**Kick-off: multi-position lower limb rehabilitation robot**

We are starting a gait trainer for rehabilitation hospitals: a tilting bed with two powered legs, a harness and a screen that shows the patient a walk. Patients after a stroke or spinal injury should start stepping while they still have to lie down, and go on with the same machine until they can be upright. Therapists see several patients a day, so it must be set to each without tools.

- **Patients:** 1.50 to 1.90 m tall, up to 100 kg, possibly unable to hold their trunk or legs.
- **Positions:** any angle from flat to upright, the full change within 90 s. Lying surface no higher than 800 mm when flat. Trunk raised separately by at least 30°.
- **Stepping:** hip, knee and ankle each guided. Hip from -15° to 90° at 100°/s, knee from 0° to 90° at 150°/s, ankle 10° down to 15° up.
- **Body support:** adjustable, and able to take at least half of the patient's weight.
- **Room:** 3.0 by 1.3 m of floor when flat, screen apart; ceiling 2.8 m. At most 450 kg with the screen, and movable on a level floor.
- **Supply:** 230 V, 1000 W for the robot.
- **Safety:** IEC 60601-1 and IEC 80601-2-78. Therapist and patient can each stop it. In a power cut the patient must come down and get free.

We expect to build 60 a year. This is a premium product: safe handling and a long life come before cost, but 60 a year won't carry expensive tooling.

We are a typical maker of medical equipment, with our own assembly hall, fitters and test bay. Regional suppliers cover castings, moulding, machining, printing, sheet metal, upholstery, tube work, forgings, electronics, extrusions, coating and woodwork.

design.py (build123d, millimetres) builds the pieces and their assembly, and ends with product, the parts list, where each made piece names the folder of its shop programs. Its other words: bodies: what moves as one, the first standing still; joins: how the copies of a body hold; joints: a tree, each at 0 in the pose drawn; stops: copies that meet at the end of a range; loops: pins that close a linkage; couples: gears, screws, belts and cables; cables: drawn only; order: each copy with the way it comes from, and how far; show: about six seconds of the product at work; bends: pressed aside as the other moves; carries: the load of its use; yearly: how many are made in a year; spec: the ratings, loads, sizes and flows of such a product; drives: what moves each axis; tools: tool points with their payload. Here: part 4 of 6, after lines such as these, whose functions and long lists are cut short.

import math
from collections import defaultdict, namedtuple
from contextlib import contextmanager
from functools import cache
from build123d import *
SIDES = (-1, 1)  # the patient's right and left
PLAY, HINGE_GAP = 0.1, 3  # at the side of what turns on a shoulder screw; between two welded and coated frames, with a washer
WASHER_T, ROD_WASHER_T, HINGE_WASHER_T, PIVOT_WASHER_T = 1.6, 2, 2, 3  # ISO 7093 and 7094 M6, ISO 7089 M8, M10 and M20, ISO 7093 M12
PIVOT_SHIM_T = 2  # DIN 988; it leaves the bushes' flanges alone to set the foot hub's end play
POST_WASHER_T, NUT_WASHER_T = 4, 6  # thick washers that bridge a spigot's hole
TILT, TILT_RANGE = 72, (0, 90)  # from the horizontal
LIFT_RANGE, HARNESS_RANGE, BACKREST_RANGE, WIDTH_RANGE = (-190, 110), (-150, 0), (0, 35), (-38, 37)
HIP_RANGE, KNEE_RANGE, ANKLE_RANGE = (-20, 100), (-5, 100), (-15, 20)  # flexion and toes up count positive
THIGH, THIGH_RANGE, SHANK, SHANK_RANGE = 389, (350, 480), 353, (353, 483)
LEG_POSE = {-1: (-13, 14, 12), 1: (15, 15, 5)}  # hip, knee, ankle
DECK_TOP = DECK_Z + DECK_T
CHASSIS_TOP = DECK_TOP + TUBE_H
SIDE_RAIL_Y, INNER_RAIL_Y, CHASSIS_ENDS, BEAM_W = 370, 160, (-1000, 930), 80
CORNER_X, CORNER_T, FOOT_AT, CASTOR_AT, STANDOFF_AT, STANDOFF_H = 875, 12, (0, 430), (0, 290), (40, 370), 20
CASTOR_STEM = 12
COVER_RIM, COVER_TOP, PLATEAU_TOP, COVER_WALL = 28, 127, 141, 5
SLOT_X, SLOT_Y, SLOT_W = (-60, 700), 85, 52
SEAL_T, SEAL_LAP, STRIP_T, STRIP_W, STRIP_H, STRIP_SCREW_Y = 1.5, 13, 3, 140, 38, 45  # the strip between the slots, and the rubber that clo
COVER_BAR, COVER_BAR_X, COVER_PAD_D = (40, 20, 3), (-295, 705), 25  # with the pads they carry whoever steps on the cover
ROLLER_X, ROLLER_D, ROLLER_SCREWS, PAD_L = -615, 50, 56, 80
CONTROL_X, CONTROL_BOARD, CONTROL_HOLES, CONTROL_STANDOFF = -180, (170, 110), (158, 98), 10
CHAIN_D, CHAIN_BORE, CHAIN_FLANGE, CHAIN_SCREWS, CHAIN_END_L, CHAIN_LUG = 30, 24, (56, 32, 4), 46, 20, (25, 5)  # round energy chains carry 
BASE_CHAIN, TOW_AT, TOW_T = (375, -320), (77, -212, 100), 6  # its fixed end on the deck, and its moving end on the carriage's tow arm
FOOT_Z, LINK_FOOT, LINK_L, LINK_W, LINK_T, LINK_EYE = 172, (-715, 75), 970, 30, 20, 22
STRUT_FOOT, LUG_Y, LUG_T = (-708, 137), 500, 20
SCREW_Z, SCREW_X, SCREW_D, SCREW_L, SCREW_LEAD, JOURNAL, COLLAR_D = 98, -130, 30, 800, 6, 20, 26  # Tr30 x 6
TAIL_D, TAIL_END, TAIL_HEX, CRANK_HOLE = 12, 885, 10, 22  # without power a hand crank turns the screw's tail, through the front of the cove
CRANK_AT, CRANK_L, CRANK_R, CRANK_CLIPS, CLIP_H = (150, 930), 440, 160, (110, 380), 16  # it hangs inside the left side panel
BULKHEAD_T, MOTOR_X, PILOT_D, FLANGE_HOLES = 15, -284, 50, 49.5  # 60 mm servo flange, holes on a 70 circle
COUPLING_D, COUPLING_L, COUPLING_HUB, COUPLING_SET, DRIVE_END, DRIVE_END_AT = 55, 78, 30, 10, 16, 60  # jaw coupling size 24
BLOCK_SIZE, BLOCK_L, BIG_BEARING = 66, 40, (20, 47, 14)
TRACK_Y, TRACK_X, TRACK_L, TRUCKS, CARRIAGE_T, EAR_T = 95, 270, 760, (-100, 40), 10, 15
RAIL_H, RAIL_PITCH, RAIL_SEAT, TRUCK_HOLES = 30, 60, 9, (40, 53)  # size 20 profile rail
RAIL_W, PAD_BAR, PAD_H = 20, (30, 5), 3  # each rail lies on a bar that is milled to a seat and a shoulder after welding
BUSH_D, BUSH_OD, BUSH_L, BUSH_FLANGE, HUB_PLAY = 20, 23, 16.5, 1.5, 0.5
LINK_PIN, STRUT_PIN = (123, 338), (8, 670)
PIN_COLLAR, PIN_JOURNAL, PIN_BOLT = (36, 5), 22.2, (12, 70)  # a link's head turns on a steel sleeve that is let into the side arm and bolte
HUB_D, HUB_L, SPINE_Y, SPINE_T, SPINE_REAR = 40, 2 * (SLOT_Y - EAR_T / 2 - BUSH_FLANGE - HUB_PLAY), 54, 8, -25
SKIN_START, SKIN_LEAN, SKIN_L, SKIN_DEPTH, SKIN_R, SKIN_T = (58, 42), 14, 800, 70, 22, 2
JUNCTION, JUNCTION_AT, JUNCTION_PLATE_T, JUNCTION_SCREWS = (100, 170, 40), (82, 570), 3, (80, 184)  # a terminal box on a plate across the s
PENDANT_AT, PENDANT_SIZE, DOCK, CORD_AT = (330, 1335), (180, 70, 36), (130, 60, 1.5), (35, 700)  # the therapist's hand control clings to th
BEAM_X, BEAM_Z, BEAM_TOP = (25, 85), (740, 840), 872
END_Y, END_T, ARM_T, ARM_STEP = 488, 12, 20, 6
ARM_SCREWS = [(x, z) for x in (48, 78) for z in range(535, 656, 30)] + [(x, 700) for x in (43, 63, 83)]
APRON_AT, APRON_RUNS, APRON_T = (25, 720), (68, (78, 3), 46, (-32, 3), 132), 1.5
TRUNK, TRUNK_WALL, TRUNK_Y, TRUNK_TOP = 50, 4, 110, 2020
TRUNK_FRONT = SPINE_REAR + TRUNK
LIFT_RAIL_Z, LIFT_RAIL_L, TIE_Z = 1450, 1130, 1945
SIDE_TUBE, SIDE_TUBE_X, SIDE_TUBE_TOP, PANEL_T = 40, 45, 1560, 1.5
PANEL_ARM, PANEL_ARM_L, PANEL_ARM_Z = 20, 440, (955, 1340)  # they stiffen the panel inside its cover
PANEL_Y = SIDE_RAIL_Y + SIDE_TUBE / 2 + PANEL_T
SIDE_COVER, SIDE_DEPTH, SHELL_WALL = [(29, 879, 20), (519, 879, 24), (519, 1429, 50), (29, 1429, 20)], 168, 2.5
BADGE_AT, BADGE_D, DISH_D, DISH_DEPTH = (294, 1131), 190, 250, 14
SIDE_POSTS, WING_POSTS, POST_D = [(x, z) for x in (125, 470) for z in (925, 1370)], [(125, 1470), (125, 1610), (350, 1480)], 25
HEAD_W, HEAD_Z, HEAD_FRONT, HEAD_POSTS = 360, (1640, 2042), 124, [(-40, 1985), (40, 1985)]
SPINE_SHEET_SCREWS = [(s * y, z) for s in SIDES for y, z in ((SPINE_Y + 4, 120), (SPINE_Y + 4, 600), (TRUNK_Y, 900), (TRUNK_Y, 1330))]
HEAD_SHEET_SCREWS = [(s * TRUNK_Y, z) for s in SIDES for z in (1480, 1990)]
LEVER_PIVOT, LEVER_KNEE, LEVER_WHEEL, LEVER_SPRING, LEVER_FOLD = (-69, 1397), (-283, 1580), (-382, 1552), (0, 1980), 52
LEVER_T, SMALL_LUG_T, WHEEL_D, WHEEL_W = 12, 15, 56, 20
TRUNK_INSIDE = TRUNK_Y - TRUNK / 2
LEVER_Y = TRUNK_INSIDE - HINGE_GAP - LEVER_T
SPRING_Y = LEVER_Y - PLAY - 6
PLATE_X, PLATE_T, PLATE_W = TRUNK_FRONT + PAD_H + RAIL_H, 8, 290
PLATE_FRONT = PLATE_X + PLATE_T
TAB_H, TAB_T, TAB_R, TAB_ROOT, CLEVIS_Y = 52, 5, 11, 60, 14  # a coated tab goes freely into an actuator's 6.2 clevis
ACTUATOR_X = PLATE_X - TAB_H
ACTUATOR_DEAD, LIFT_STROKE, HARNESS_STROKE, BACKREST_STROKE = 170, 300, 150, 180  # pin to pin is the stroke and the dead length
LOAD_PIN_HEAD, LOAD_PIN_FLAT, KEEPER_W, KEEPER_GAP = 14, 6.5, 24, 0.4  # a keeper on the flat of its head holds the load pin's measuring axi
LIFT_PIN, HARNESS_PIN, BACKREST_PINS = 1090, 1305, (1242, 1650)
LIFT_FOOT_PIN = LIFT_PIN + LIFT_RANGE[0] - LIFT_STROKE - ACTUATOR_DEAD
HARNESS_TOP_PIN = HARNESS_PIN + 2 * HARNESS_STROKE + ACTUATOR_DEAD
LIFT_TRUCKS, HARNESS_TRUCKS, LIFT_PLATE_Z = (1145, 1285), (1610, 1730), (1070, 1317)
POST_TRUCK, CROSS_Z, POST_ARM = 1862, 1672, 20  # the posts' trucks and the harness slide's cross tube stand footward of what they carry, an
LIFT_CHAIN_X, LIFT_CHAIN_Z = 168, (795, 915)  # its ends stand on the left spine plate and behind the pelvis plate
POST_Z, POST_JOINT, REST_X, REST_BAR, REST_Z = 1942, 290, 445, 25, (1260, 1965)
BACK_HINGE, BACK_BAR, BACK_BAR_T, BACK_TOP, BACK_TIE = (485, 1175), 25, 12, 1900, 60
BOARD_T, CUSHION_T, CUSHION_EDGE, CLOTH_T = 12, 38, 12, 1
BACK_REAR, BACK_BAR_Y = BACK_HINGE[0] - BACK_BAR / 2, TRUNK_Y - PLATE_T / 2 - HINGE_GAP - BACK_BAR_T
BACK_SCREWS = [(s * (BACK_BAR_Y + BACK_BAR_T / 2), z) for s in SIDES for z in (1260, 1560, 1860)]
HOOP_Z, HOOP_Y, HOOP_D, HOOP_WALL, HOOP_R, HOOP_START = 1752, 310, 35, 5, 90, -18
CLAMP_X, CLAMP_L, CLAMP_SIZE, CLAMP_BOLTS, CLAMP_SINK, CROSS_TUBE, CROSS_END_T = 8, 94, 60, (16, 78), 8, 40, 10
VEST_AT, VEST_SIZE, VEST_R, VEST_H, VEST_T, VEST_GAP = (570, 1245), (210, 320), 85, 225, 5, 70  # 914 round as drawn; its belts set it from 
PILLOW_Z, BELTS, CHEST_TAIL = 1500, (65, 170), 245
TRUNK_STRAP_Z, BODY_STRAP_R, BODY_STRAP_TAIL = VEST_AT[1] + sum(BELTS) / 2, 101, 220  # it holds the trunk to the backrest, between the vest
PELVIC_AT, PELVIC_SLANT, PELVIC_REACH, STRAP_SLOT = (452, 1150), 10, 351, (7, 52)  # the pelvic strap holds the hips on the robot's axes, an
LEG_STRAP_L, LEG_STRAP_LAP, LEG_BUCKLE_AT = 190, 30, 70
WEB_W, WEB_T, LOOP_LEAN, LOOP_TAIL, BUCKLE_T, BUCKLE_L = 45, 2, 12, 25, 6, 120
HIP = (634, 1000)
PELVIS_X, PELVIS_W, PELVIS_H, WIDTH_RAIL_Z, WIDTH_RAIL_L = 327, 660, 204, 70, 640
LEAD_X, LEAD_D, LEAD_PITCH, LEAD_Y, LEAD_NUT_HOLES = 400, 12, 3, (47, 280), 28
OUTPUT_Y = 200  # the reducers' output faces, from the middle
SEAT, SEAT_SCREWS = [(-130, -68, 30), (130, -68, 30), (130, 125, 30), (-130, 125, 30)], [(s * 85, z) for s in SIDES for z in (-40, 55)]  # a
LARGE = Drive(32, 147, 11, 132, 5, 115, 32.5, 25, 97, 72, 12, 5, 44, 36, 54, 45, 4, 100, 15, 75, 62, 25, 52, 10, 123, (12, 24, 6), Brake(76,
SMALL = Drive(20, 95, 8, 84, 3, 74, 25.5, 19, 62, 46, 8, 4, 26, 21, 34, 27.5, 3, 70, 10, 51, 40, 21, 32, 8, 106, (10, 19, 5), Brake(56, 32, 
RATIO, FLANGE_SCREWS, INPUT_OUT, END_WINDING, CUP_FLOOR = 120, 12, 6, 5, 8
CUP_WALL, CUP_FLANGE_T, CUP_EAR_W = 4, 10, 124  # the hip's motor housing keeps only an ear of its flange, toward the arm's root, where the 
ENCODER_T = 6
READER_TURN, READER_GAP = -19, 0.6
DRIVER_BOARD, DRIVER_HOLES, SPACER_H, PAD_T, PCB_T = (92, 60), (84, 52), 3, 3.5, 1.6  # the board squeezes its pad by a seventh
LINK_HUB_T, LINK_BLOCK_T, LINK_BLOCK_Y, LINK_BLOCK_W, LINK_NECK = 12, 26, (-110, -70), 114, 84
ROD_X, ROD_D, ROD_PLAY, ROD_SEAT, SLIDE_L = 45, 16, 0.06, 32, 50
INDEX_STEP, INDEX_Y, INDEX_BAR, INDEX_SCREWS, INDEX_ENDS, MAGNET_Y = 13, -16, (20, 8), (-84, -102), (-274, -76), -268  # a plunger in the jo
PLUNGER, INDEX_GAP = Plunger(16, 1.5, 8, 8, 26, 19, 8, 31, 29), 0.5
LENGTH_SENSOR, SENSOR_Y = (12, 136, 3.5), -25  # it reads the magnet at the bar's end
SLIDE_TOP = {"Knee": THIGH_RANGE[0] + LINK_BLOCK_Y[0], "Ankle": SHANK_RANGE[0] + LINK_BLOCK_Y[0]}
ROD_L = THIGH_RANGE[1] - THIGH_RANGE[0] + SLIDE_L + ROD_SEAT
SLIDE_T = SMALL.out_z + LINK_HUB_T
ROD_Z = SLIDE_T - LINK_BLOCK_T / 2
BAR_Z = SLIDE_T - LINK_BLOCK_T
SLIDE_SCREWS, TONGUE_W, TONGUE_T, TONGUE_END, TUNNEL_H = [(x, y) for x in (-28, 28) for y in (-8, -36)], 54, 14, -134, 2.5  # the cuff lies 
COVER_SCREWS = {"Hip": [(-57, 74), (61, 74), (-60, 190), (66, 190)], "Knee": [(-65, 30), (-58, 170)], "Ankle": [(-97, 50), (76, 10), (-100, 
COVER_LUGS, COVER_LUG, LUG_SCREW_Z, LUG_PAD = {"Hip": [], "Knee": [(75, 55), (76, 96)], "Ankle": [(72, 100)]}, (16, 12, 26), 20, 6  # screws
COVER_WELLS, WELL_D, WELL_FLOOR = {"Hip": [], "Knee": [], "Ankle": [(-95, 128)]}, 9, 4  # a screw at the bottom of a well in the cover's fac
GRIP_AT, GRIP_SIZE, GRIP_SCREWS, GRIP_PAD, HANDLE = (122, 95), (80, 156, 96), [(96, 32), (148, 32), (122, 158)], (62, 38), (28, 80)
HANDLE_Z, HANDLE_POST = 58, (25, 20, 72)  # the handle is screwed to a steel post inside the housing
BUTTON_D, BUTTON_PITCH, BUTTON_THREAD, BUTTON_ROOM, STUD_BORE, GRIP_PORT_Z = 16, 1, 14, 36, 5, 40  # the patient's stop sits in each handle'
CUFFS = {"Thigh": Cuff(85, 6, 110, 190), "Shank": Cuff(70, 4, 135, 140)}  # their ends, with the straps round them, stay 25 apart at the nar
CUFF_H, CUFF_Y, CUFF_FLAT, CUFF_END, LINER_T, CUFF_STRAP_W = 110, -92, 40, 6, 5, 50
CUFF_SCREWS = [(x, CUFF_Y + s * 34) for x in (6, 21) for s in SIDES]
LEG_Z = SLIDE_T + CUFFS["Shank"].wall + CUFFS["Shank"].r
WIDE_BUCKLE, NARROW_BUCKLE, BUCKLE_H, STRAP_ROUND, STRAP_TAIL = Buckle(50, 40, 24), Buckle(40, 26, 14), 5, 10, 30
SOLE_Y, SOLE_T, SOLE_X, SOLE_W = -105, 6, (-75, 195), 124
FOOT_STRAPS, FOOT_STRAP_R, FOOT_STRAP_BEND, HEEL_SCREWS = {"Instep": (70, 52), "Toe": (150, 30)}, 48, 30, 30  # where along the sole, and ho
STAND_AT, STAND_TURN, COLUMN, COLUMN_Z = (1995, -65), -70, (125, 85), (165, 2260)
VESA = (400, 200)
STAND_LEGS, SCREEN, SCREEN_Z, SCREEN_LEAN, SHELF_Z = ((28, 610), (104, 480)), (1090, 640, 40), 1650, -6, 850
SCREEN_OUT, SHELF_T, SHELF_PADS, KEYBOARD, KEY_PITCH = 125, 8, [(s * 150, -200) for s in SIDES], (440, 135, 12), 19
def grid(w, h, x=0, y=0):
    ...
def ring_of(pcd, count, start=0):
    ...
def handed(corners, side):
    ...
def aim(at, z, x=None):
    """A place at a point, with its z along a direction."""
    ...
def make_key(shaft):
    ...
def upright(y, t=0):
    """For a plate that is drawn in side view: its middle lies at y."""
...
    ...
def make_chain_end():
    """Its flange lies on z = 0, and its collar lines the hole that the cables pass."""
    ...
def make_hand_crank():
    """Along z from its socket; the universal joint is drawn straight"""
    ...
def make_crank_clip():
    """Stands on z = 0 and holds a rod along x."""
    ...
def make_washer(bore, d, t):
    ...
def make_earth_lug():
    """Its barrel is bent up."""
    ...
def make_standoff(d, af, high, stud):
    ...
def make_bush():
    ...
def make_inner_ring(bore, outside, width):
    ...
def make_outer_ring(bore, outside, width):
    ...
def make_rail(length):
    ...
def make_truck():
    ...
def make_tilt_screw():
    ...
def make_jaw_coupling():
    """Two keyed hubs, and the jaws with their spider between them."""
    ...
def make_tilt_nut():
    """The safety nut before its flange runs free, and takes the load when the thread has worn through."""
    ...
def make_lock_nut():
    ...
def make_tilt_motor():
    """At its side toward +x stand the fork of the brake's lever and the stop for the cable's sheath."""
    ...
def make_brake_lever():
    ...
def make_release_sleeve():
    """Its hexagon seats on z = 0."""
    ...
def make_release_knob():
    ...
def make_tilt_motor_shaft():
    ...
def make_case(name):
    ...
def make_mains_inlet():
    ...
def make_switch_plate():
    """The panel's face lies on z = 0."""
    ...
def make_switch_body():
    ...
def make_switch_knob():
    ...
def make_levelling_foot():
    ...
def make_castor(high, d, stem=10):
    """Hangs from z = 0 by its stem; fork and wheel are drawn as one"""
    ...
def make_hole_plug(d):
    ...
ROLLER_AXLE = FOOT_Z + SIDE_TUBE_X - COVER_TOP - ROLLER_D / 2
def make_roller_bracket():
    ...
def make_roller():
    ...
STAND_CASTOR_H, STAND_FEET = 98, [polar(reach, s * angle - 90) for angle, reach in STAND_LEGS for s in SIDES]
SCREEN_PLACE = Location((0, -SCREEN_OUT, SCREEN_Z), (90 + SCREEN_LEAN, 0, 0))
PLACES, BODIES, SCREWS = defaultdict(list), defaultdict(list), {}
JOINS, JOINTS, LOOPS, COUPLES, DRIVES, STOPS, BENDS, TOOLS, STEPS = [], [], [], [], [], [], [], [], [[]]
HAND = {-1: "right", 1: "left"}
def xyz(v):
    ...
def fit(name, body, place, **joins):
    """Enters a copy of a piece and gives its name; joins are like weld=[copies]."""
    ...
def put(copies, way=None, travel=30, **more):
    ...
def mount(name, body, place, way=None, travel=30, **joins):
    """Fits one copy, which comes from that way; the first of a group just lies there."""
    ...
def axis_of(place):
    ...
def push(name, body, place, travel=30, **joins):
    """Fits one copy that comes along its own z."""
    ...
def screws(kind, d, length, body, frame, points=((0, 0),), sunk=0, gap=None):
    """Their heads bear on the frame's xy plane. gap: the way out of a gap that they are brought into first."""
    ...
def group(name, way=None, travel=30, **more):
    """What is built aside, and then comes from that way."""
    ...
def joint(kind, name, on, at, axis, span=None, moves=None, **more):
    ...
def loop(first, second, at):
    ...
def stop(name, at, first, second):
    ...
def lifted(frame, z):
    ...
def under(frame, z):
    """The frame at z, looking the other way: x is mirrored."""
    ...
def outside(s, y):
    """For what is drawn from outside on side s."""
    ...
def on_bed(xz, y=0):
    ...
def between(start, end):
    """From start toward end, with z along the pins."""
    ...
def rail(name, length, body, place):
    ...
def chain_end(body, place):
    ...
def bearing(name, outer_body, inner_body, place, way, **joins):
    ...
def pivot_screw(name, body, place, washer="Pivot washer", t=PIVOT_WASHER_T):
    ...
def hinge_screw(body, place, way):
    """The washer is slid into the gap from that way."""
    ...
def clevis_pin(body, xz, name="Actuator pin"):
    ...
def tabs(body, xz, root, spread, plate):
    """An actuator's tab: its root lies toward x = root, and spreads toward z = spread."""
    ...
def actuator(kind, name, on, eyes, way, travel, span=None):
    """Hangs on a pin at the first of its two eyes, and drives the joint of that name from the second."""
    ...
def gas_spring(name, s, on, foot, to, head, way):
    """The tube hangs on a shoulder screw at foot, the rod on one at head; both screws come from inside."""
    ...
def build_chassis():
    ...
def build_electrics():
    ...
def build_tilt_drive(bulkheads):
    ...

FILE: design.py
def build_base_cover(ears):
    channel = aim((SCREW_X, STRIP_W / 2, SEAL_Z - STRIP_H), AHEAD, ABOVE)
    strip = mount("Slot strip", "base", channel, ABOVE, 120)
    screws("Countersunk", 4, 10, "base", Pos(SCREW_X, 0, SEAL_Z), [(x, y) for y, x in STRIP_SCREWS])
    for s, ear in zip(SIDES, ears):
        bar = mount("Cover bar", "base", aim((COVER_BAR_X[0], s * COVER_BAR_Y, COVER_BAR_Z + COVER_BAR[1] / 2), AHEAD), ABOVE)
        screws("Cap", 5, 12, "base", Pos(BULKHEAD_T / 2, s * COVER_BAR_Y, COVER_BAR_Z + COVER_BAR[2]), [(x, 0) for x in BULKHEAD_X], sunk=COVER_BAR[1])
        place = Pos(0, s * SLOT_Y, SEAL_Z + SEAL_T * (s < 0)) * Rot(180 * (s < 0), 0, 0)
        seal = mount("Slot seal", "base", place, ABOVE, 80, glue=[strip, bar])
        BENDS.extend([seal, other] for other in (ear, *(("Loom guide-1", "Guide liner-1", "Tow arm-1") if s < 0 else ())))
    put([fit("Cover standoff", "base", Pos(x, y, CHASSIS_TOP + CORNER_T)) for x, y in at_corners(STANDOFF_AT)], ABOVE, 12)
    cover = mount("Base cover", "base", Location(), ABOVE, 180)
    put([fit("Large washer", "base", Pos(x, y, COVER_TOP)) for x, y in at_corners(STANDOFF_AT)], ABOVE, 10)
    screws("Button", 6, 16, "base", Pos(0, 0, COVER_TOP + WASHER_T), at_corners(STANDOFF_AT))
    put([fit("Hole plug", "base", Pos(x, y, COVER_TOP), snap=[cover]) for x, y in at_corners(FOOT_AT)], ABOVE, 12)
    push("Crank plug", "base", CRANK_PORT, 12, snap=[cover])
    for s in SIDES:
        place, name = Pos(ROLLER_X, s * SIDE_RAIL_Y, COVER_TOP), f"{HAND[s]} rest roller"
        axle = place * across((0, ROLLER_AXLE), 0, 1)
        put([fit("Roller bracket", "base", place), fit("Rest roller", name, axle)], ABOVE)
        screws("Cap", 6, 20, "base", lifted(place, 3), [(k * ROLLER_SCREWS / 2, 0) for k in SIDES])
        joint("hinge", name, "base", axle.position, LEFT)


def build_bed_frame():
    hub = mount("Foot hub", "bed", BED * across((0, 0), 0, 1))
    spines = {s: mount("Spine plate", "bed", BED * upright(s * (SPINE_Y + SPINE_T / 2), SPINE_T), LEFT * s, weld=[hub]) for s in SIDES}
    beam = mount("Cross beam", "bed", BED * aim((sum(BEAM_X) / 2, -END_Y, sum(BEAM_Z) / 2), LEFT), LEFT, END_Y + 70, weld=spines.values())
    rib = mount("Spine rib", "bed", lifted(BED, LIFT_FOOT_PIN) * facing(PLATE_X), FRONT, 130, weld=spines.values())
    tabs("bed", (ACTUATOR_X, LIFT_FOOT_PIN), 1, -1, rib)
    push("Junction plate", "bed", lifted(JUNCTION_BOX, -JUNCTION_PLATE_T), 100, weld=spines.values())
    trunks = {s: mount("Trunk tube", "bed", BED * Pos(0, s * TRUNK_Y, BEAM_Z[0]), -FRONT, weld=[beam]) for s in SIDES}
    mount("Trunk tie", "bed", BED * facing(TRUNK_FRONT - PLATE_T), FRONT, weld=trunks.values())
    mount("Chain lug", "bed", lifted(LIFT_CHAIN_ENDS[0], -CHAIN_LUG[1]), FRONT, 60, weld=[spines[1]])
    for s in SIDES:
        mount("Lift pad", "bed", BED * aim((TRUNK_FRONT, s * TRUNK_Y, LIFT_RAIL_Z), AHEAD, ABOVE), FRONT, weld=[trunks[s]])
        end = mount("End plate", "bed", BED * upright(s * (END_Y + END_T / 2), END_T), LEFT * s, weld=[beam])
        mount("Apron", "bed", BED * aim((APRON_AT[0], END_Y if s > 0 else -SPINE_Y - SPINE_T, APRON_AT[1]), -LEFT), FRONT - HEADWARD, 120, weld=[end, spines[s]])
        tube = mount("Side tube", "bed", BED * Pos(SIDE_TUBE_X + SIDE_TUBE / 2, s * SIDE_RAIL_Y, BEAM_Z[1]), HEADWARD, weld=[beam])
        panel = mount("Side panel", "bed", BED * upright(s * (PANEL_Y - PANEL_T / 2), PANEL_T), LEFT * s, weld=[tube])
        for z in PANEL_ARM_Z:
            mount("Panel arm", "bed", BED * aim((SIDE_TUBE_X, s * (PANEL_Y + PANEL_ARM / 2), z), AHEAD), LEFT * s, weld=[panel])
        mount("Small lug", "bed", BED * Pos(LEVER_PIVOT[0], 0, LEVER_PIVOT[1]) * upright(s * (TRUNK_INSIDE + SMALL_LUG_T / 2), SMALL_LUG_T), -FRONT, weld=[trunks[s]])
        mount("Small lug", "bed", BED * Pos(LEVER_SPRING[0], 0, LEVER_SPRING[1]) * upright(s * (TRUNK_INSIDE - SMALL_LUG_T / 2), SMALL_LUG_T) * Rot(0, 0, 90), -FRONT, 50, weld=[trunks[s]])
    chain_end("bed", LIFT_CHAIN_ENDS[0])
    push("Junction box", "bed", JUNCTION_BOX, 80)
    screws("Cap", 4, 12, "bed", lifted(JUNCTION_BOX, 2), grid(*JUNCTION_SCREWS))
    with group("spine skin", heading(BED * SKIN, 1, 0, 0), 80):
        skin = mount("Spine skin", "bed", BED * SKIN)
        push("Relief bush", "bed", BED * SKIN * CORD_PORT, 14, snap=[skin])
        for _, y, z in SKIN_HOLES:
            place = BED * SKIN * aim((SKIN_DEPTH, SKIN_W / 2 + y, z), AHEAD)
            if y:
                push("Cable gland", "bed", place, 15)
                mount("Gland nut", "bed", place, -axis_of(place), 70)
            else:
                put([fit("Stop button", "bed", place), fit("Stop key", "bed", place)], axis_of(place), 25)
                mount("Stop contacts", "bed", place, -axis_of(place), 70)
    for s in SIDES:
        screws("Button", 4, 10, "bed", BED * SKIN * Pos(0, SKIN_W / 2, 0) * outside(s, SKIN_W / 2), [(-s * SKIN_LAP / 2, z) for z in SKIN_SCREWS])
        arm = BED * outside(s, END_Y + END_T)
        push(f"{HAND[s].title()} side arm", "bed", arm)
        screws("Button", 8, 25, "bed", lifted(arm, ARM_T - ARM_STEP), handed(ARM_SCREWS, -s))
        rail("Lift rail", LIFT_RAIL_L, "bed", BED * aim((TRUNK_FRONT + PAD_H, s * TRUNK_Y, LIFT_RAIL_Z), AHEAD, ABOVE))


def build_side_covers():
    for s in SIDES:
        panel = BED * outside(s, PANEL_Y)
        for name, post, spots in (("side cover", "Side post", SIDE_POSTS), ("wing", "Wing post", WING_POSTS)):
            with group(f"{HAND[s]} {name}", LEFT * s):
                cover = mount(f"{HAND[s].title()} {name}", "bed", panel)
                put([fit(post, "bed", panel * Pos(x, y, 0), glue=[cover]) for x, y in handed(spots, -s)], LEFT * -s, 170)
                if spots is SIDE_POSTS:
                    push("Badge", "bed", panel * Pos(-s * BADGE_AT[0], BADGE_AT[1], SIDE_DEPTH - DISH_DEPTH), glue=[cover])
            screws("Button", 5, 12, "bed", under(panel, -PANEL_T), handed(spots, s))
    dock, pendant = push("Pendant dock", "bed", PENDANT_DOCK, glue=["Left side cover-1"]), lifted(PENDANT_DOCK, DOCK[2])
    put([fit("Pendant", "bed", pendant, magnet=[dock]), fit("Pendant stop", "bed", pendant * Pos(-50, 0, PENDANT_SIZE[2]))], LEFT)
    clips = [push("Crank clip", "bed", BED * aim((CRANK_AT[0], PANEL_Y - PANEL_T, CRANK_AT[1] + z), -LEFT, ABOVE), glue=["Side panel-2"]) for z in CRANK_CLIPS]
    put([fit("Hand crank", "bed", BED * Pos(CRANK_AT[0], PANEL_Y - PANEL_T - CLIP_H, CRANK_AT[1]), snap=clips)], path=[xyz(LEFT * -30), xyz(FRONT * 400)])


def build_tilt_linkage():
    for s in SIDES:
        pivot_screw("Large shoulder screw", "bed", across((FOOT_X, FOOT_Z), s * HUB_L / 2, s), "Pivot shim", PIVOT_SHIM_T)
    joint("hinge", "tilt", "carriage", BED.position, LEFT, [end - TILT for end in TILT_RANGE], "bed", after={"landing leg": LEVER_FOLD})
    for s in SIDES:
        name, y = f"{HAND[s]} link", LUG_Y + LUG_T
        foot, head = Vector(LINK_FOOT[0], s * y, LINK_FOOT[1]), on_bed(LINK_PIN, s * y)
        pin = aim(head, (0, s, 0))
        push("Link pin", "bed", pin, ARM_T + 2)
        with group(name, LEFT * s):
            link = mount("Link", name, Pos(0, s * (BUSH_FLANGE + LINK_T / 2) + LINK_T / 2, 0) * between(foot, head))
            for at in (foot, head):
                push("Flanged bush", name, aim(at + LEFT * (s * BUSH_FLANGE), (0, -s, 0)), 20, press=[link])
        pivot_screw("Link shoulder screw", "base", aim(foot, (0, s, 0)))
        push("Link washer", "bed", lifted(pin, PIN_JOURNAL), 10)
        screws("Cap", *PIN_BOLT, "bed", lifted(pin, PIN_JOURNAL + PIVOT_WASHER_T))
        push("Nut washer", "bed", under(pin, -ARM_T))
        push("Link nut", "bed", under(pin, -ARM_T - NUT_WASHER_T))
        joint("hinge", name, "base", foot, LEFT)
        loop(name, "bed", head)
        y = s * (LUG_Y - PLAY - 6)
        gas_spring("Strut", s, "base", Vector(STRUT_FOOT[0], y, STRUT_FOOT[1]), "bed", on_bed(STRUT_PIN, y), ABOVE - AHEAD * 2)


def build_landing_leg():
    with group("landing leg", -FRONT, 60):
        tie = mount("Lever tie", "landing leg", BED * across(LEVER_TIE_AT, 0, 1))
        for s in SIDES:
            mount("Landing lever", "landing leg", BED * upright(s * (LEVER_Y + LEVER_T / 2), LEVER_T), LEFT * s, weld=[tie])
        for s in SIDES:
            axle, name = BED * across(LEVER_WHEEL, s * (LEVER_Y + LEVER_T), s), f"{HAND[s]} landing wheel"
            push("Landing wheel", name, lifted(axle, 2 * PLAY))
            push("Small shoulder screw", "landing leg", axle, 25)
            joint("hinge", name, "landing leg", axle.position, LEFT)
    joint("hinge", "landing leg", "bed", on_bed(LEVER_PIVOT), LEFT, (0, LEVER_FOLD), holds_by="load")  # the floor folds it, and its gas springs hold it out
    for s in SIDES:
        hinge_screw("bed", BED * across(LEVER_PIVOT, s * TRUNK_INSIDE, -s), -HEADWARD)
        gas_spring("Landing spring", s, "bed", on_bed(LEVER_SPRING, s * SPRING_Y), "landing leg", on_bed(LEVER_KNEE, s * SPRING_Y), -FRONT)


def lift_trucks(body, zs):
    for z in zs:
        put([fit("Truck", body, BED * aim((TRUNK_FRONT + PAD_H, s * TRUNK_Y, z), AHEAD, ABOVE)) for s in SIDES], HEADWARD, TRUNK_TOP + 40 - z)


def build_lift():
    plates, heads = BED * facing(PLATE_X), BED * facing(PLATE_FRONT)
    for body, zs in (("lift", LIFT_TRUCKS), ("harness", HARNESS_TRUCKS), ("lift", [POST_TRUCK])):
        lift_trucks(body, zs)
    with group("harness slide", FRONT, 80):
        plate = mount("Harness plate", "harness", plates)
        tube = mount("Harness tube", "harness", BED * aim((PLATE_FRONT + CROSS_TUBE / 2, -CROSS_END_Y, CROSS_Z), LEFT), FRONT, weld=[plate])
        for s in SIDES:
            mount("Harness end", "harness", BED * upright(s * (CROSS_END_Y + CROSS_END_T / 2), CROSS_END_T), LEFT * s, weld=[tube])
        tabs("harness", (ACTUATOR_X, HARNESS_TOP_PIN), 1, 1, plate)
    screws("Cap", 6, 16, "harness", heads, truck_holes(HARNESS_TRUCKS))
    for s in SIDES:
        with group(f"{HAND[s]} post foot", FRONT):
            foot = mount("Post foot", "lift", plates * Pos(s * TRUNK_Y, POST_TRUCK, 0))
            mount("Post arm", "lift", BED * upright(s * TRUNK_Y, POST_ARM), FRONT, weld=[foot])
        screws("Cap", 6, 16, "lift", heads, grid(*TRUCK_HOLES[::-1], s * TRUNK_Y, POST_TRUCK))
    head = BED * facing(0)
    with group("head cover", FRONT, 170):
        cover = mount("Head cover", "bed", head)
        put([fit("Head post", "bed", head * Pos(x, y, TRUNK_FRONT), glue=[cover]) for x, y in HEAD_POSTS], -FRONT, 150)
    screws("Cap", 5, 20, "bed", under(head, TRUNK_FRONT - PLATE_T), HEAD_POSTS)
    for s in SIDES:
        post = head * Pos(s * TRUNK_Y, POST_Z, 0)
        push("Post stud", "lift", lifted(post, POST_SEAT + 12.5), 15)
        push("Lower post", "lift", lifted(post, POST_SEAT), 15)
        push("Post stud", "lift", lifted(post, POST_JOINT + 12.5), 15)
        push("Upper post", "lift", lifted(post, POST_JOINT), 15)
    with group("lift frame", FRONT, 120):
        plate = mount("Lift plate", "lift", plates)
        cheeks = [mount("Lift cheek", "lift", BED * upright(s * TRUNK_Y, PLATE_T), FRONT, weld=[plate]) for s in SIDES]
        pelvis = mount("Pelvis plate", "lift", lifted(PELVIS, -PLATE_T), FRONT - HEADWARD, weld=cheeks)
        for s in SIDES:
            push("Width pad", "lift", PELVIS * Pos(0, s * WIDTH_RAIL_Z, 0) * Rot(0, 0, 180), weld=[pelvis])
        mount("Chain lug", "lift", lifted(LIFT_CHAIN_ENDS[1], -CHAIN_LUG[1]), -FRONT, weld=[pelvis])
        chain_end("lift", LIFT_CHAIN_ENDS[1])
        for s, cheek in zip(SIDES, cheeks):
            mount("Rest bar", "lift", BED * Pos(REST_X + REST_BAR / 2, s * TRUNK_Y, REST_Z[0]), HEADWARD, weld=[cheek])
        for xz, root, spread in (((ACTUATOR_X, LIFT_PIN), 1, 1), ((ACTUATOR_X, HARNESS_PIN), 1, -1), (BACKREST_EYES[0], -1, -1)):
            tabs("lift", xz, root, spread, plate)
        mount("Pin keeper", "lift", BED * Pos(ACTUATOR_X, 0, HARNESS_PIN) * upright(CLEVIS_Y + LOAD_PIN_HEAD / 2, TAB_T), -FRONT, weld=[plate])
        build_pelvis()
        rear, front = (on_bed(xz) for xz in BACKREST_EYES)
        pair = actuator("Backrest actuator", "backrest", "lift", BACKREST_EYES, front - rear, 40, span := (0, BACKREST_STROKE))
        for end in span:
            stop("backrest rod", end, *pair[::-1])
    screws("Cap", 6, 16, "lift", heads, truck_holes(LIFT_TRUCKS))
    screws("Cap", 8, 16, "lift", lifted(head, REST_X + 2), [(s * TRUNK_Y, POST_Z) for s in SIDES], sunk=REST_BAR)
    for name, kind, on, rear, front, span in (("lift", "Long actuator", "bed", LIFT_FOOT_PIN, LIFT_PIN, LIFT_RANGE), ("harness", "Short actuator", "lift", HARNESS_PIN, HARNESS_TOP_PIN, HARNESS_RANGE)):
        joint("slide", name, on, on_bed((PLATE_X, front)), HEADWARD, span)
        pair = actuator(kind, name, on, ((ACTUATOR_X, rear), (ACTUATOR_X, front)), -FRONT, 110)
        clevis_pin(name, (ACTUATOR_X, front))
        for end in span:
            stop(name, end, *pair[::-1])


def build_backrest():
    board = BED * facing(BACK_FACE)
    with group("backrest", FRONT, 80):
        tie = mount("Backrest tie", "backrest", BED * aim((BACK_HINGE[0], -BACK_BAR_Y, BACKREST_PINS[1] - TAB_R + BACK_TIE / 2), LEFT))
        for s in SIDES:
            mount("Backrest bar", "backrest", BED * upright(s * (BACK_BAR_Y + BACK_BAR_T / 2), BACK_BAR_T), LEFT * s, weld=[tie])
        tabs("backrest", BACKREST_EYES[1], 1, 1, tie)
        ply = push("Backrest board", "backrest", board)
        screws("Button", 5, 20, "backrest", lifted(board, BOARD_T), BACK_SCREWS)
        push("Backrest cushion", "backrest", board, glue=[ply])
        cloth = push("Backrest cloth", "backrest", board, 60, glue=[ply])
        pillow = BED * Pos(BACK_FACE + BOARD_T + CUSHION_T + CLOTH_T, 0, PILLOW_Z)
        put([fit("Pillow flap", "backrest", pillow * facing(0), sew=[cloth]), fit("Pillow", "backrest", pillow * Pos(CLOTH_T, 0, 0))], FRONT)  # by hook and loop
    for s in SIDES:
        hinge_screw("lift", BED * across(BACK_HINGE, s * (TRUNK_Y - PLATE_T / 2), -s), FRONT - HEADWARD)
    clevis_pin("backrest", BACKREST_EYES[1])
    joint("hinge", "backrest", "lift", on_bed(BACK_HINGE), LEFT, BACKREST_RANGE)


def build_harness():
    x, z = hoop_corners()[-1]
    with group("overhead frame", FRONT, 120):
        frame = mount("Overhead frame", "harness", BED)
        for s in SIDES:
            mount("Frame block", "harness", BED * aim((CLAMP_X, s * HOOP_Y, HOOP_Z), AHEAD, ABOVE * -s), -FRONT, 130)
            push("Frame cap", "harness", BED * aim((HOOP_START, s * HOOP_Y, HOOP_Z), -AHEAD), 20, glue=[frame])
    for s in SIDES:
        screws("Cap", 10, 65, "harness", BED * outside(s, HOOP_Y + CLAMP_SIZE / 2 - CLAMP_SINK), [(-s * (CLAMP_X + bolt), HOOP_Z) for bolt in CLAMP_BOLTS], sunk=CLAMP_SINK)
    front = VEST_AT[0] + VEST_SIZE[0] + VEST_T
    straps = []
    for s in SIDES:
        y = s * (STRAP_Y - BUCKLE_T / 2)
        straps.append(fit("Shoulder strap", "harness", BED * upright(s * (STRAP_Y + WEB_T / 2), WEB_T)))
        hanger = fit("Hanging loop", "harness", BED * aim((x + BUCKLE_T / 2 + WEB_T, y + WEB_W / 2, z - LOOP_DROP), -LEFT, ABOVE), tie=[frame])  # a sewn loop
        put([hanger], in_place="tied")
        put([fit("Swivel buckle", "harness", BED * Pos(x, y, z - LOOP_DROP + LOOP_TAIL)), straps[-1]], -HEADWARD)
    with group("vest", FRONT, 150):
        vest = mount("Vest", "harness", BED * aim((front, VEST_GAP / 2, VEST_AT[1]), ABOVE, LEFT))
        for up in BELTS:
            seat = BED * aim((front + WEB_T, 0, VEST_AT[1] + up), -ABOVE, -LEFT)
            with group(f"chest belt {up}", HEADWARD, VEST_H):
                buckle = mount("Wide buckle", "harness", seat * Rot(90, 0, 0))
                put([belt := fit("Chest belt", "harness", seat * Pos(WIDE_BUCKLE.window / 4, 0, -WIDE_BUCKLE.web / 2), sew=[vest], tie=[buckle])], in_place="threaded")
        for s in SIDES:
            place = BED * Pos(front + WEB_T, s * (VEST_GAP + NARROW_BUCKLE.web + 10) / 2, VEST_AT[1] + LEG_STRAP_LAP)
            strap = mount("Leg strap", "harness", place * aim((0, -NARROW_BUCKLE.web / 2, 0), LEFT, -ABOVE), -HEADWARD, 40, sew=[vest])
            push("Narrow buckle", "harness", place * aim((0, 0, -LEG_BUCKLE_AT), AHEAD, ABOVE), 10, tie=[strap])
    JOINS.extend([strap, belt, "sew"] for strap in straps)
    buckled("Trunk strap", "backrest", lifted(BED, TRUNK_STRAP_Z) * trunk_strap_way()[1], "Backrest board-1")
    buckled("Pelvic strap", "lift", BED * Location((PELVIC_AT[0], 0, PELVIC_AT[1]), (0, PELVIC_SLANT, 0)) * pelvic_strap_way()[1], "Lift cheek-2")
    return vest


def width_stop(spot):
    push("Stop sleeve", "lift", PELVIS * Pos(*spot, 0), 10)
    return screws("Cap", 6, 35, "lift", lifted(PELVIS, STOP_SLEEVE_L), [spot])[0]

def build_pelvis():
    for s in SIDES:
        rail("Width rail", WIDTH_RAIL_L, "lift", PELVIS * Pos(0, s * WIDTH_RAIL_Z, PAD_H))
    shaft = BED * across((LEAD_X, HIP[1]), 0, 1)
    put(by := [fit("Width motor", "lift", PELVIS), fit("Width motor shaft", "lead screws", shaft)], FRONT)
    screws("Cap", 5, 12, "lift", lifted(PELVIS, 4), WIDTH_MOTOR_SCREWS)
    joint("hinge", "lead screws", "lift", shaft.position, LEFT)
    DRIVES.append({"joint": "left width", "by": by, "rated": 150, "peak": 180, "speed": 2, "brake": True})  # at the control board's current limit; worm and lead screws lock themselves
    inner = [width_stop(spot) for spot in WIDTH_STOPS[::2]]
    for s, inner_stop, outer in zip(SIDES, inner, WIDTH_STOPS[1::2]):
        name, end = f"{HAND[s]} width", BED * across((LEAD_X, HIP[1]), 0, s) * Rot(0, 0, 90)
        sleeve_at = lifted(end, LEAD_Y[0] + 0.5 - LEAD_COUPLING_L)
        push("Lead coupling", "lead screws", sleeve_at, 20)
        put(trucks := [fit("Truck", name, PELVIS * Pos(s * CARRIER_Y, k * WIDTH_RAIL_Z, PAD_H)) for k in SIDES], LEFT * s, 140)
        outer_stop = width_stop(outer)
        pair = build_hip_carrier(s, name, end)
        for z in LEAD_SETS:
            screws("Set", 5, 5, "lead screws", sleeve_at * aim((LEAD_END / 2 + 4.99, 0, z), AHEAD))
        joint("slide", name, "lift", point(PELVIS, s * CARRIER_Y, 0, PAD_H + RAIL_H), LEFT * s, WIDTH_RANGE)
        COUPLES.append({"follows": "lead screws", "drive": name, "ratio": -360 / LEAD_PITCH, "between": pair[::-1], "unit": True} if s > 0 else {"follows": name, "drive": "lead screws", "ratio": -LEAD_PITCH / 360, "between": pair, "unit": True})
        for at, head in zip(WIDTH_RANGE, (inner_stop, outer_stop)):
            stop(name, at, trucks[1], head)
    with group("seat", FRONT, 120):
        board = lifted(PELVIS, PELVIS_COVER[1])
        mount("Pelvis cover", "lift", PELVIS)
        ply = push("Seat board", "lift", board)
        screws("Tapping", 4.2, 25, "lift", lifted(board, BOARD_T), SEAT_SCREWS)
        push("Seat cushion", "lift", board, glue=[ply])
        push("Seat cloth", "lift", board, 60, glue=[ply])
    screws("Tapping", 4.2, 19, "lift", under(PELVIS, -PLATE_T), PELVIS_COVER_SCREWS)


def hip_frame(s):
    return BED * aim((HIP[0], s * (OUTPUT_Y + LARGE.out_z), HIP[1]), (0, -s, 0), (0, 0, s))


def grip_frame(s):
    return under(hip_frame(s) * Pos(s * GRIP_AT[0], GRIP_AT[1], 0), -LARGE.plate)


def turned_over(seat, s, t):
    """The plates are drawn for the left leg."""
    return lifted(seat, -t) if s > 0 else under(seat, 0)


def build_hip_carrier(s, body, lead):
    seat, carrier, hand = hip_frame(s), PELVIS * Pos(s * CARRIER_Y, 0, PAD_H + RAIL_H), HAND[s].title()
    grip = grip_frame(s)
    with group(f"{HAND[s]} hip arm", path=[xyz(LEFT * (s * 20)), xyz(FRONT * 60)]):
        plate = mount("Carrier plate", body, carrier)
        arm = mount("Hip arm", body, turned_over(seat, s, LARGE.plate), FRONT, weld=[plate])
        push("Handle post", body, grip * Pos(0, HANDLE_SEAT.position.Y + HANDLE_POST[1] / 2, 0), weld=[arm])
        nut = under(seat * Pos(0, HIP[0] - LEAD_X, 0), -LARGE.plate)
        put(pair := [fit(f"{hand} lead nut", body, nut), fit(f"{hand} lead screw", "lead screws", lead)], LEFT * s, 210)
        screws("Cap", 4, 12, body, lifted(nut, 5), [(k * LEAD_NUT_HOLES / 2, 0) for k in SIDES])
    screws("Cap", 6, 16, body, lifted(carrier, PLATE_T), CARRIER_HOLES)
    build_joint(s, "Hip", LARGE, body, seat, arm)
    housing = push("Grip housing", body, grip, 80)
    screws("Tapping", 4.2, 19, body, seat, handed(GRIP_SCREWS, s), gap=FRONT)
    push("Grip pad", body, grip * Pos(0, GRIP_PAD[1], GRIP_SIZE[2]), glue=[housing])
    push("Lead bush", body, grip * GRIP_PORT, 10, snap=[housing])
    push("Handle stud", body, lifted(grip * HANDLE_SEAT, 12.5), 20)
    push("Handle", body, grip * HANDLE_SEAT, 15)
    push("Patient button", body, lifted(grip * HANDLE_SEAT, HANDLE_TIP), BUTTON_ROOM)
    return pair


def build_joint(s, kind, drive, body, seat, plate):
    """Reducer, motor, brake, encoders, driver and cover on a plate."""
    name, size = f"{HAND[s]} {kind.lower()}", "Hip" if drive is LARGE else "Joint"
    rotor, inward, gap = f"{name} rotor", axis_of(seat), FRONT if drive is LARGE else None
    face, _, _, floor, end = stations(drive)
    push("Hip stop post" if drive is LARGE else "Stop post", body, post := seat * Pos(0, stop_r(drive), 0), drive.plate + 2)
    push("Post washer", body, under(post, -drive.plate), 10)
    screws("Cap", 8, 2 * drive.plate, body, under(post, -drive.plate - POST_WASHER_T))
    gear = [fit(f"{size} reducer housing", body, seat), fit(f"{size} reducer output", OUTPUT_BODY[kind].format(HAND[s]), link_frame(s, kind)), fit(f"{size} reducer input", rotor, seat)]
    put(gear, inward, 40)
    with group(rotor, -inward):
        shaft = mount(f"{size} rotor shaft", rotor, seat)
        magnets = mount(f"{size} rotor", rotor, seat, -inward, 65, glue=[shaft])
    screws("Cap", drive.in_screw, drive.grip + drive.in_screw + 1, rotor, under(seat, face - drive.grip), ring_of(drive.in_pcd, 6))
    with group(f"{name} motor", -inward, 85):
        housing = mount(f"{size} housing", body, seat)
        JOINS.append([bearing("Hip bearing" if drive is LARGE else "Rotor bearing", body, rotor, lifted(seat, floor - drive.bearing[2]), inward, press=[housing]), shaft, "press"])
        stator = mount(f"{size} stator", body, seat, inward, 60, glue=[housing])
    for spots, reach in zip(flange_holes(drive), (drive.plate + CUP_FLANGE_T, drive.plate)):
        if spots:
            screws("Cap", drive.screw, drive.flange_t + reach - 1, body, lifted(seat, drive.flange_t), spots, gap=gap)
    back, brake = under(seat, end), drive.brake
    push(f"{size} brake key", rotor, seat * brake_key(drive), 10)
    put([fit(f"{size} brake body", body, back), fit(f"{size} brake disc", rotor, back)], -inward, 40)
    push("Encoder magnet", rotor, lifted(back, brake.length - 4), glue=[shaft])
    push(f"{size} motor encoder", body, lifted(back, brake.length))
    screws("Cap", brake.screw, brake.length + ENCODER_T + CUP_FLOOR - 1, body, lifted(back, brake.length + ENCODER_T), brake_holes(brake))
    push(f"{size} output reader", body, seat * Rot(0, 0, 90 + s * READER_TURN))
    screws("Cap", 3, 12, body, lifted(seat, 8), handed(reader_holes(drive), s), gap=gap)
    board = under(seat * Pos(0, drive.driver_y, 0), -drive.plate)
    push("Thermal pad", body, board, glue=[plate])  # self-adhesive
    put([fit("Board spacer", body, board * Pos(x, y, 0)) for x, y in grid(*DRIVER_HOLES)], -inward, 10)
    push("Driver board", body, lifted(board, SPACER_H))
    screws("Cap", 3, 12, body, lifted(board, SPACER_H + PCB_T), grid(*DRIVER_HOLES))
    rim = lifted(seat, -drive.plate)
    for port in CABLE_PORTS[kind]:
        place = rim * port_place(port, s)
        wall = mount("Cable port", body, place, -inward)
        screws("Tapping", 4.2, 19, body, seat, handed(port_screws(port), s), gap=gap)
        push("Relief bush", body, place * Pos(-PORT_Z, 0, 0), 14, snap=[wall])
    for x, y in COVER_LUGS[kind]:
        push("Cover lug", body, rim * aim((s * x, y, 0), -ABOVE, (s, 0, 0)))
        screws("Tapping", 4.2, 19, body, seat, [(s * x, y)])
    mount(f"{HAND[s].title()} {COVER_NAME[kind]} cover", body, rim, -inward, 115)
    for spot in COVER_LUGS[kind]:
        screws("Tapping", 4.2, 19, body, rim * lug_seat(spot, s))
    screws("Tapping", 4.2, 19, body, seat, handed(COVER_SCREWS[kind], s), gap=gap)
    for x, y in COVER_WELLS[kind]:
        screws("Cap", 4, 12, body, under(rim * Pos(s * x, y, 0), -WELL_FLOOR), sunk=cover_depth(drive))
    joint("hinge", rotor, body, seat.position, LEFT)
    COUPLES.append({"follows": rotor, "drive": name, "ratio": RATIO * (1 if kind != "Knee" else -1), "between": [gear[2], gear[1]], "unit": True})
    DRIVES.append({"joint": name, "by": [stator, magnets], **dict(zip(("rated", "peak", "speed"), RATINGS[kind])), "brake": True})


# The reducers' torque sensors stop a leg at a spasm, and the therapist sets a lower limit for each patient. The harness takes half of the patient's weight at least.
RATINGS = {"Hip": (185, 217, 120), "Knee": (62, 100, 175), "Ankle": (62, 100, 175)}  # what motor and reducer give; the drivers limit the peaks. The longest leg, held level with its load, asks 165 N m of the hip
OUTPUT_BODY, COVER_NAME = {"Hip": "{} thigh", "Knee": "{} shank", "Ankle": "{} foot"}, {"Hip": "hip", "Knee": "thigh", "Ankle": "ankle"}


def seat_frame(s, kind):
    if kind == "Hip":
        return hip_frame(s)
    return link_frame(s, "Hip") * Pos(0, -THIGH, LARGE.out_z - SMALL.out_z) if kind == "Knee" else link_frame(s, "Knee") * Pos(0, -SHANK, 0)


def link_frame(s, kind):
    hip, knee, ankle = LEG_POSE[s]
    return seat_frame(s, kind) * Rot(0, 0, s * {"Hip": hip - 90, "Knee": -knee, "Ankle": ankle}[kind])


def hub_screws(drive, body, link):
    screws("Cap", drive.out_screw, 12, body, lifted(link, drive.out_z + LINK_HUB_T - drive.out_screw - 0.5), ring_of(drive.out_pcd, drive.out_n), sunk=8)


def buckled(name, body, seat, holder):
    """A wide strap round its holder, and its buckle, which hangs in a sewn loop of it"""
    put([strap := fit(name, body, seat * Pos(WIDE_BUCKLE.window / 4, 0, -WIDE_BUCKLE.web / 2), tie=[holder])], in_place="threaded")
    push("Wide buckle", body, seat * Rot(90, 0, 0), 40, tie=[strap])


def build_cuff(s, which, body, slide, inward):
    """The strap goes right round the shell, through the tunnel under it."""
    r, wall, *_ = CUFFS[which]
    place = slide * aim((s * CUFF_FLAT, CUFF_Y - s * CUFF_H / 2, SLIDE_T), (0, s, 0), (-s, 0, 0))
    shell = mount(f"{which} cuff", body, place, inward)
    screws("Countersunk", 5, 16, body, lifted(slide, SLIDE_T + wall), handed(CUFF_SCREWS, s))
    mount(f"{which} liner", body, place * Pos(CUFF_FLAT, r + wall, 0) * Rot(0, 0, 235) * Pos(-2, -r, 0), heading(slide, 0, -1, 0), CUFF_H + 5, glue=[shell])
    buckled(f"{which} strap", body, lifted(place * cuff_strap_way(which)[1], CUFF_H / 2), shell)


def build_limb(s, part, upper, drive, lower, length, span):
    """A thigh or shank: link, guide rods, index bar, slide and cuff, and the joint at its lower end."""
    name, hand, link, seat = f"{HAND[s]} {part}", HAND[s].title(), link_frame(s, upper), seat_frame(s, lower)
    slide_body, pin_body, inward, down = f"{name} slide", f"{name} plunger", axis_of(link), heading(link, 0, -1, 0)
    inner, slide = drive.out_z + LINK_HUB_T, seat * Pos(0, SLIDE_TOP[lower], 0)
    end, bar_place = link * aim((0, LINK_BLOCK_Y[0], inner - LINK_BLOCK_T / 2), -LEFT), lifted(link, inner - LINK_BLOCK_T)
    rods = [(k * ROD_X, 0) for k in SIDES]
    with group(name, inward, 45):
        hub = mount(f"{hand} {part} link", name, link)
        mount(f"{'Hip' if drive is LARGE else 'Joint'} output ring", name, link, -inward, glue=[hub])
        put([fit("Guide rod", name, end * Pos(x, y, -ROD_SEAT), glue=[hub]) for x, y in rods], down, 40)
        screws("Set", 5, 5, name, lifted(link, inner - ROD_PLAY / 2 - 0.01), ROD_SETS)
        bar = mount("Index bar", name, bar_place, -inward)
        screws("Countersunk", 5, 16, name, under(bar_place, 0), [(0, y) for y in INDEX_SCREWS])
        mount("Encoder magnet", name, bar_place * Pos(0, MAGNET_Y, 0), -inward, 10, glue=[bar])
        with group(slide_body, down, ROD_L):
            block_copy = mount("Slide block", slide_body, slide)
            for y, way in ((0, 1), (-SLIDE_L, -1)):
                put([fit("Slide liner", slide_body, slide * aim((x, y, ROD_Z), (0, way, 0)), press=[block_copy]) for x, _ in rods], down * -way, 25)
        put(washers := [fit("Rod washer", name, end * Pos(x, y, ROD_L - ROD_SEAT)) for x, y in rods], down, 10)
        screws("Button", 6, 12, name, lifted(end, ROD_L - ROD_SEAT + ROD_WASHER_T), rods)
        build_cuff(s, part.title(), slide_body, slide, inward)
    hub_screws(drive, name, link)
    index = slide * Pos(0, INDEX_Y, 0)
    plunger = under(index, BAR_Z - INDEX_GAP - PLUNGER.thread)
    with group(f"{HAND[s]} {lower.lower()}", -inward, 45):
        plate = mount(f"{lower} plate", slide_body, turned_over(seat, s, SMALL.plate))
        push("Plunger spacer", slide_body, under(index, -SMALL.plate))
        put([sleeve_copy := fit("Plunger body", slide_body, plunger), pin := fit("Plunger pin", pin_body, plunger)], -inward, 40)
        push("Length sensor", slide_body, slide * Pos(0, SENSOR_Y, 0), glue=[plate])
        build_joint(s, lower, SMALL, slide_body, seat, plate)
    screws("Cap", 6, 20, slide_body, under(slide, -SMALL.plate), SLIDE_SCREWS)
    span = [end - length for end in span]
    joint("slide", f"{name} length", name, slide.position, down, span, slide_body, holds_by=[pin, bar], after={pin_body: PLUNGER.travel})
    joint("slide", pin_body, slide_body, plunger.position, -inward, (0, PLUNGER.travel), holds_by=[pin, sleeve_copy])
    stop(f"{name} length", span[0], block_copy, hub)
    stop(f"{name} length", span[1], block_copy, washers[0])


def build_foot(s):
    name, link, hand = f"{HAND[s]} foot", link_frame(s, "Ankle"), HAND[s].title()
    sole = link * aim((0, SOLE_TOP, LEG_Z), LEFT, (s, 0, 0))
    with group(name, axis_of(link), 45):
        hub = mount(f"{hand} foot link", name, link)
        mount("Joint output ring", name, link, -axis_of(link), glue=[hub])
        plate = mount(f"{hand} footplate", name, lifted(sole, -SOLE_T), -axis_of(sole))
        screws("Countersunk", 6, 16, name, under(sole, -SOLE_T), handed(sole_screws(s), -1))
        push("Tread", name, sole, glue=[plate])
        push("Heel cup", name, sole, 10)
        screws("Button", 5, 8, name, lifted(sole, 3), HEEL_HOLES)
        for which, (x, high) in FOOT_STRAPS.items():
            seat = sole * aim((x, -s * (FOOT_STRAP_R + WEB_T), high - NARROW_BUCKLE.length / 2), (s, 0, 0), -ABOVE)
            put([strap := fit(f"{which} strap", name, seat * Pos(NARROW_BUCKLE.window / 4, 0, -FOOT_STRAP_W / 2), tie=[plate])], in_place="threaded")
            push("Narrow buckle", name, seat * Rot(90, 0, 0), 40, tie=[strap])  # in a sewn loop of the strap
    hub_screws(SMALL, name, link)
    TOOLS.append({"on": plate, "at": xyz(point(sole, 50, 0, 0)), "payload_kg": 7})  # a 100 kg patient's leg of 16 kg lies in both cuffs and on the sole; this has its moment about the hip


def build_leg(s):
    hand = HAND[s]
    build_limb(s, "thigh", "Hip", LARGE, "Knee", THIGH, THIGH_RANGE)
    build_limb(s, "shank", "Knee", SMALL, "Ankle", SHANK, SHANK_RANGE)
    build_foot(s)
    for kind, on, way, span, pose in zip(OUTPUT_BODY, ("width", "thigh slide", "shank slide"), (-1, 1, -1), (HIP_RANGE, KNEE_RANGE, ANKLE_RANGE), LEG_POSE[s]):
        joint("hinge", f"{hand} {kind.lower()}", f"{hand} {on}", point(seat_frame(s, kind), 0, 0, SMALL.out_z), LEFT * way, [end - pose for end in span], OUTPUT_BODY[kind].format(hand))


def build_rear_sheets():
    for name, spots in (("Spine sheet", SPINE_SHEET_SCREWS), ("Head sheet", HEAD_SHEET_SCREWS)):
        mount(name, "bed", BED * facing(SPINE_REAR - SHEET_T), -FRONT, 20)
        screws("Button", 4, 10, "bed", under(BED * facing(SPINE_REAR), -SHEET_T), spots)


def build_stand():
    with group("screen stand", AHEAD, 50):
        put([fit("Stand base", "base", STAND), fit("Stand column", "base", STAND), shelf := fit("Glass shelf", "base", lifted(STAND, SHELF_Z)), *(fit("Stand castor", "base", STAND * Pos(x, y, STAND_CASTOR_H)) for x, y in STAND_FEET)])
        put([fit("Screen", "base", STAND * SCREEN_PLACE), fit("Screen panel", "base", STAND * SCREEN_PLACE)], axis_of(STAND * SCREEN_PLACE))
        screws("Cap", 6, 25, "base", under(STAND * SCREEN_PLACE, -18), grid(*VESA))
    push("Keyboard", "base", STAND * Pos(0, -180, SHELF_Z + SHELF_T), rests=[shelf])


STAND = Pos(*STAND_AT, 0) * Rot(0, 0, STAND_TURN)
PELVIS = lifted(BED, HIP[1]) * facing(PELVIS_X + PLATE_T)
JUNCTION_BOX = lifted(BED, JUNCTION_AT[1]) * facing(JUNCTION_AT[0] + JUNCTION_PLATE_T)
PENDANT_DOCK = BED * outside(1, PANEL_Y + SIDE_DEPTH) * Pos(-PENDANT_AT[0], PENDANT_AT[1], 0)
BASE_CHAIN_END, TOW_CHAIN_END = aim((*BASE_CHAIN, DECK_TOP + CHAIN_LUG[0]), AHEAD), aim((FOOT_X + TOW_AT[0] + TOW_T, *TOW_AT[1:]), AHEAD)
LIFT_CHAIN_Y = SPINE_Y - CHAIN_LUG[0]
LIFT_CHAIN_ENDS = BED * aim((LIFT_CHAIN_X, LIFT_CHAIN_Y, LIFT_CHAIN_Z[0]), ABOVE, -AHEAD), BED * aim((PELVIS_X - CHAIN_LUG[0], LIFT_CHAIN_Y, LIFT_CHAIN_Z[1]), ABOVE, LEFT)
BACKREST_EYES = (PLATE_FRONT + TAB_H, BACKREST_PINS[0]), (BACK_REAR - TAB_H, BACKREST_PINS[1])
BACKREST_DEAD = math.dist(*BACKREST_EYES) - BACKREST_STROKE  # its closed length is to order, so that its end switches lie at both ends of the backrest's range

BULKHEADS = build_chassis()
build_electrics()
EARS = build_tilt_drive(BULKHEADS)
build_base_cover(EARS)
with group("bed", ABOVE, 80):
    build_bed_frame()
build_tilt_linkage()
build_side_covers()
build_lift()
build_rear_sheets()
build_landing_leg()
build_backrest()
for side in SIDES:
    build_leg(side)
VEST = build_harness()
build_stand()


def copies(name, part):
    return [place * part for place in PLACES[name]]


if __name__ == "__main__":
    assembly = Compound(children=[
        *copies("Deck", make_deck()),  # Deck
        *copies("Pivot beam", make_pivot_beam()),  # Pivot beam
        *copies("Side rail", make_side_rail()),  # Side rail
        *copies("Rear stub", make_rear_stub()),  # Rear stub
        *copies("Front beam", make_front_beam()),  # Front beam
        *copies("Inner rail", make_inner_rail()),  # Inner rail
        *copies("Bulkhead", make_bulkhead()),  # Bulkhead
        *copies("Bulkhead rib", make_bulkhead_rib()),  # Bulkhead rib
        *copies("Cover pad", make_cover_pad()),  # Cover pad
        *copies("Track pad", make_track_pad()),  # Track pad
        *copies("Chain lug", make_chain_lug()),  # Chain lug
        *copies("Chain end", make_chain_end()),  # Chain end
        *copies("Corner plate", make_corner_plate()),  # Corner plate
        *copies("Link lug", make_link_lug()),  # Link lug
        *copies("Roller pad", make_roller_pad()),  # Roller pad
        *copies("Inlet plate", make_inlet_plate()),  # Inlet plate
        *copies("Levelling foot", make_levelling_foot()),  # Levelling foot
        *copies("Foot nut", make_thin_nut(16)),  # Foot nut
        *copies("Castor", make_castor(CHASSIS_TOP - 2, 65, CASTOR_STEM)),  # Castor
        *copies("Servo supply", make_case("Servo supply")),  # Servo supply
        *copies("Button screw M4x10", make_button_screw(4, 10)),  # Button screw M4x10
        *copies("Actuator supply", make_case("Actuator supply")),  # Actuator supply
        *copies("Isolating transformer", make_case("Isolating transformer")),  # Isolating transformer
        *copies("Battery", make_case("Battery")),  # Battery
        *copies("Back-up unit", make_case("Back-up unit")),  # Back-up unit
        *copies("Controller", make_case("Controller")),  # Controller
        *copies("Tilt drive", make_case("Tilt drive")),  # Tilt drive
        *copies("Safety relay", make_case("Safety relay")),  # Safety relay
        *copies("Brake resistor", make_case("Brake resistor")),  # Brake resistor
        *copies("Board standoff", make_standoff(3, 5.5, CONTROL_STANDOFF, 6)),  # Board standoff
        *copies("Control board", make_control_board()),  # Control board
        *copies("Cap screw M3x6", make_cap_screw(3, 6)),  # Cap screw M3x6
        *copies("Lock washer", make_washer(5.3, 10, LOCK_WASHER_T)),  # Lock washer
        *copies("Earth lug", make_earth_lug()),  # Earth lug
        *copies("Mains inlet", make_mains_inlet()),  # Mains inlet
        *copies("Switch body", make_switch_body()),  # Switch body
        *copies("Switch plate", make_switch_plate()),  # Switch plate
        *copies("Switch knob", make_switch_knob()),  # Switch knob
        *copies("Track rail", make_rail(TRACK_L)),  # Track rail
        *copies("Truck", make_truck()),  # Truck
        *copies("Carriage plate", make_carriage_plate()),  # Carriage plate
        *copies("Carriage ear", make_carriage_ear()),  # Carriage ear
        *copies("Nut wall", make_nut_wall()),  # Nut wall
        *copies("Tow arm", make_tow_arm()),  # Tow arm
        *copies("Loom guide", make_loom_guide()),  # Loom guide
        *copies("Guide liner", make_guide_liner()),  # Guide liner
        *copies("Flanged bush", make_bush()),  # Flanged bush
        *copies("Tilt nut", make_tilt_nut()),  # Tilt nut
        *copies("Tilt screw", make_tilt_screw()),  # Tilt screw
        *copies("Cap screw M6x30", make_cap_screw(6, 30)),  # Cap screw M6x30
        *copies("Cap screw M6x25", make_cap_screw(6, 25)),  # Cap screw M6x25
        *copies("Bearing block", make_bearing_block()),  # Bearing block
        *copies("Thrust bearing outer ring", make_outer_ring(*BIG_BEARING)),  # Thrust bearing outer ring
        *copies("Thrust bearing inner ring", make_inner_ring(*BIG_BEARING)),  # Thrust bearing inner ring
        *copies("End bearing outer ring", make_outer_ring(*BIG_BEARING)),  # End bearing outer ring
        *copies("End bearing inner ring", make_inner_ring(*BIG_BEARING)),  # End bearing inner ring
        *copies("Lock nut", make_lock_nut()),  # Lock nut
        *copies("Screw key", make_key(DRIVE_END)),  # Screw key
        *copies("Jaw coupling", make_jaw_coupling()),  # Jaw coupling
        *copies("Set screw M5x12", make_set_screw(5, 12)),  # Set screw M5x12
        *copies("Cap screw M6x20", make_cap_screw(6, 20)),  # Cap screw M6x20
        *copies("Tilt motor", make_tilt_motor()),  # Tilt motor
        *copies("Tilt motor shaft", make_tilt_motor_shaft()),  # Tilt motor shaft
        *copies("Brake lever", make_brake_lever()),  # Brake lever
        *copies("Release bracket", make_release_bracket()),  # Release bracket
        *copies("Release knob", make_release_knob()),  # Release knob
        *copies("Release sleeve", make_release_sleeve()),  # Release sleeve
        *copies("Release nut", make_thin_nut(12)),  # Release nut
        *copies("Slot strip", make_slot_strip()),  # Slot strip
        *copies("Countersunk screw M4x10", make_countersunk_screw(4, 10)),  # Countersunk screw M4x10
        *copies("Cover bar", make_cover_bar()),  # Cover bar
        *copies("Slot seal", make_slot_seal()),  # Slot seal
        *copies("Cover standoff", make_standoff(6, 10, STANDOFF_H, 10)),  # Cover standoff
        *copies("Base cover", make_base_cover()),  # Base cover
        *copies("Large washer", make_washer(6.4, 18, WASHER_T)),  # Large washer
        *copies("Button screw M6x16", make_button_screw(6, 16)),  # Button screw M6x16
        *copies("Hole plug", make_hole_plug(PLUG_D)),  # Hole plug
        *copies("Crank plug", make_hole_plug(CRANK_HOLE)),  # Crank plug
        *copies("Roller bracket", make_roller_bracket()),  # Roller bracket
        *copies("Rest roller", make_roller()),  # Rest roller
        *copies("Foot hub", make_foot_hub()),  # Foot hub
        *copies("Spine plate", make_spine_plate()),  # Spine plate
        *copies("Cross beam", make_cross_beam()),  # Cross beam
        *copies("Spine rib", make_spine_rib()),  # Spine rib
        *copies("Junction plate", make_junction_plate()),  # Junction plate
        *copies("Actuator tab", make_actuator_tab()),  # Actuator tab
        *copies("Trunk tube", make_trunk_tube()),  # Trunk tube
        *copies("Trunk tie", make_trunk_tie()),  # Trunk tie
        *copies("Lift pad", make_lift_pad()),  # Lift pad
        *copies("End plate", make_end_plate()),  # End plate
        *copies("Apron", make_apron()),  # Apron
        *copies("Side tube", make_side_tube()),  # Side tube
        *copies("Side panel", make_side_panel()),  # Side panel
        *copies("Panel arm", make_panel_arm()),  # Panel arm
        *copies("Small lug", make_small_lug()),  # Small lug
        *copies("Crank clip", make_crank_clip()),  # Crank clip
        *copies("Hand crank", make_hand_crank()),  # Hand crank
        *copies("Pendant dock", make_pendant_dock()),  # Pendant dock
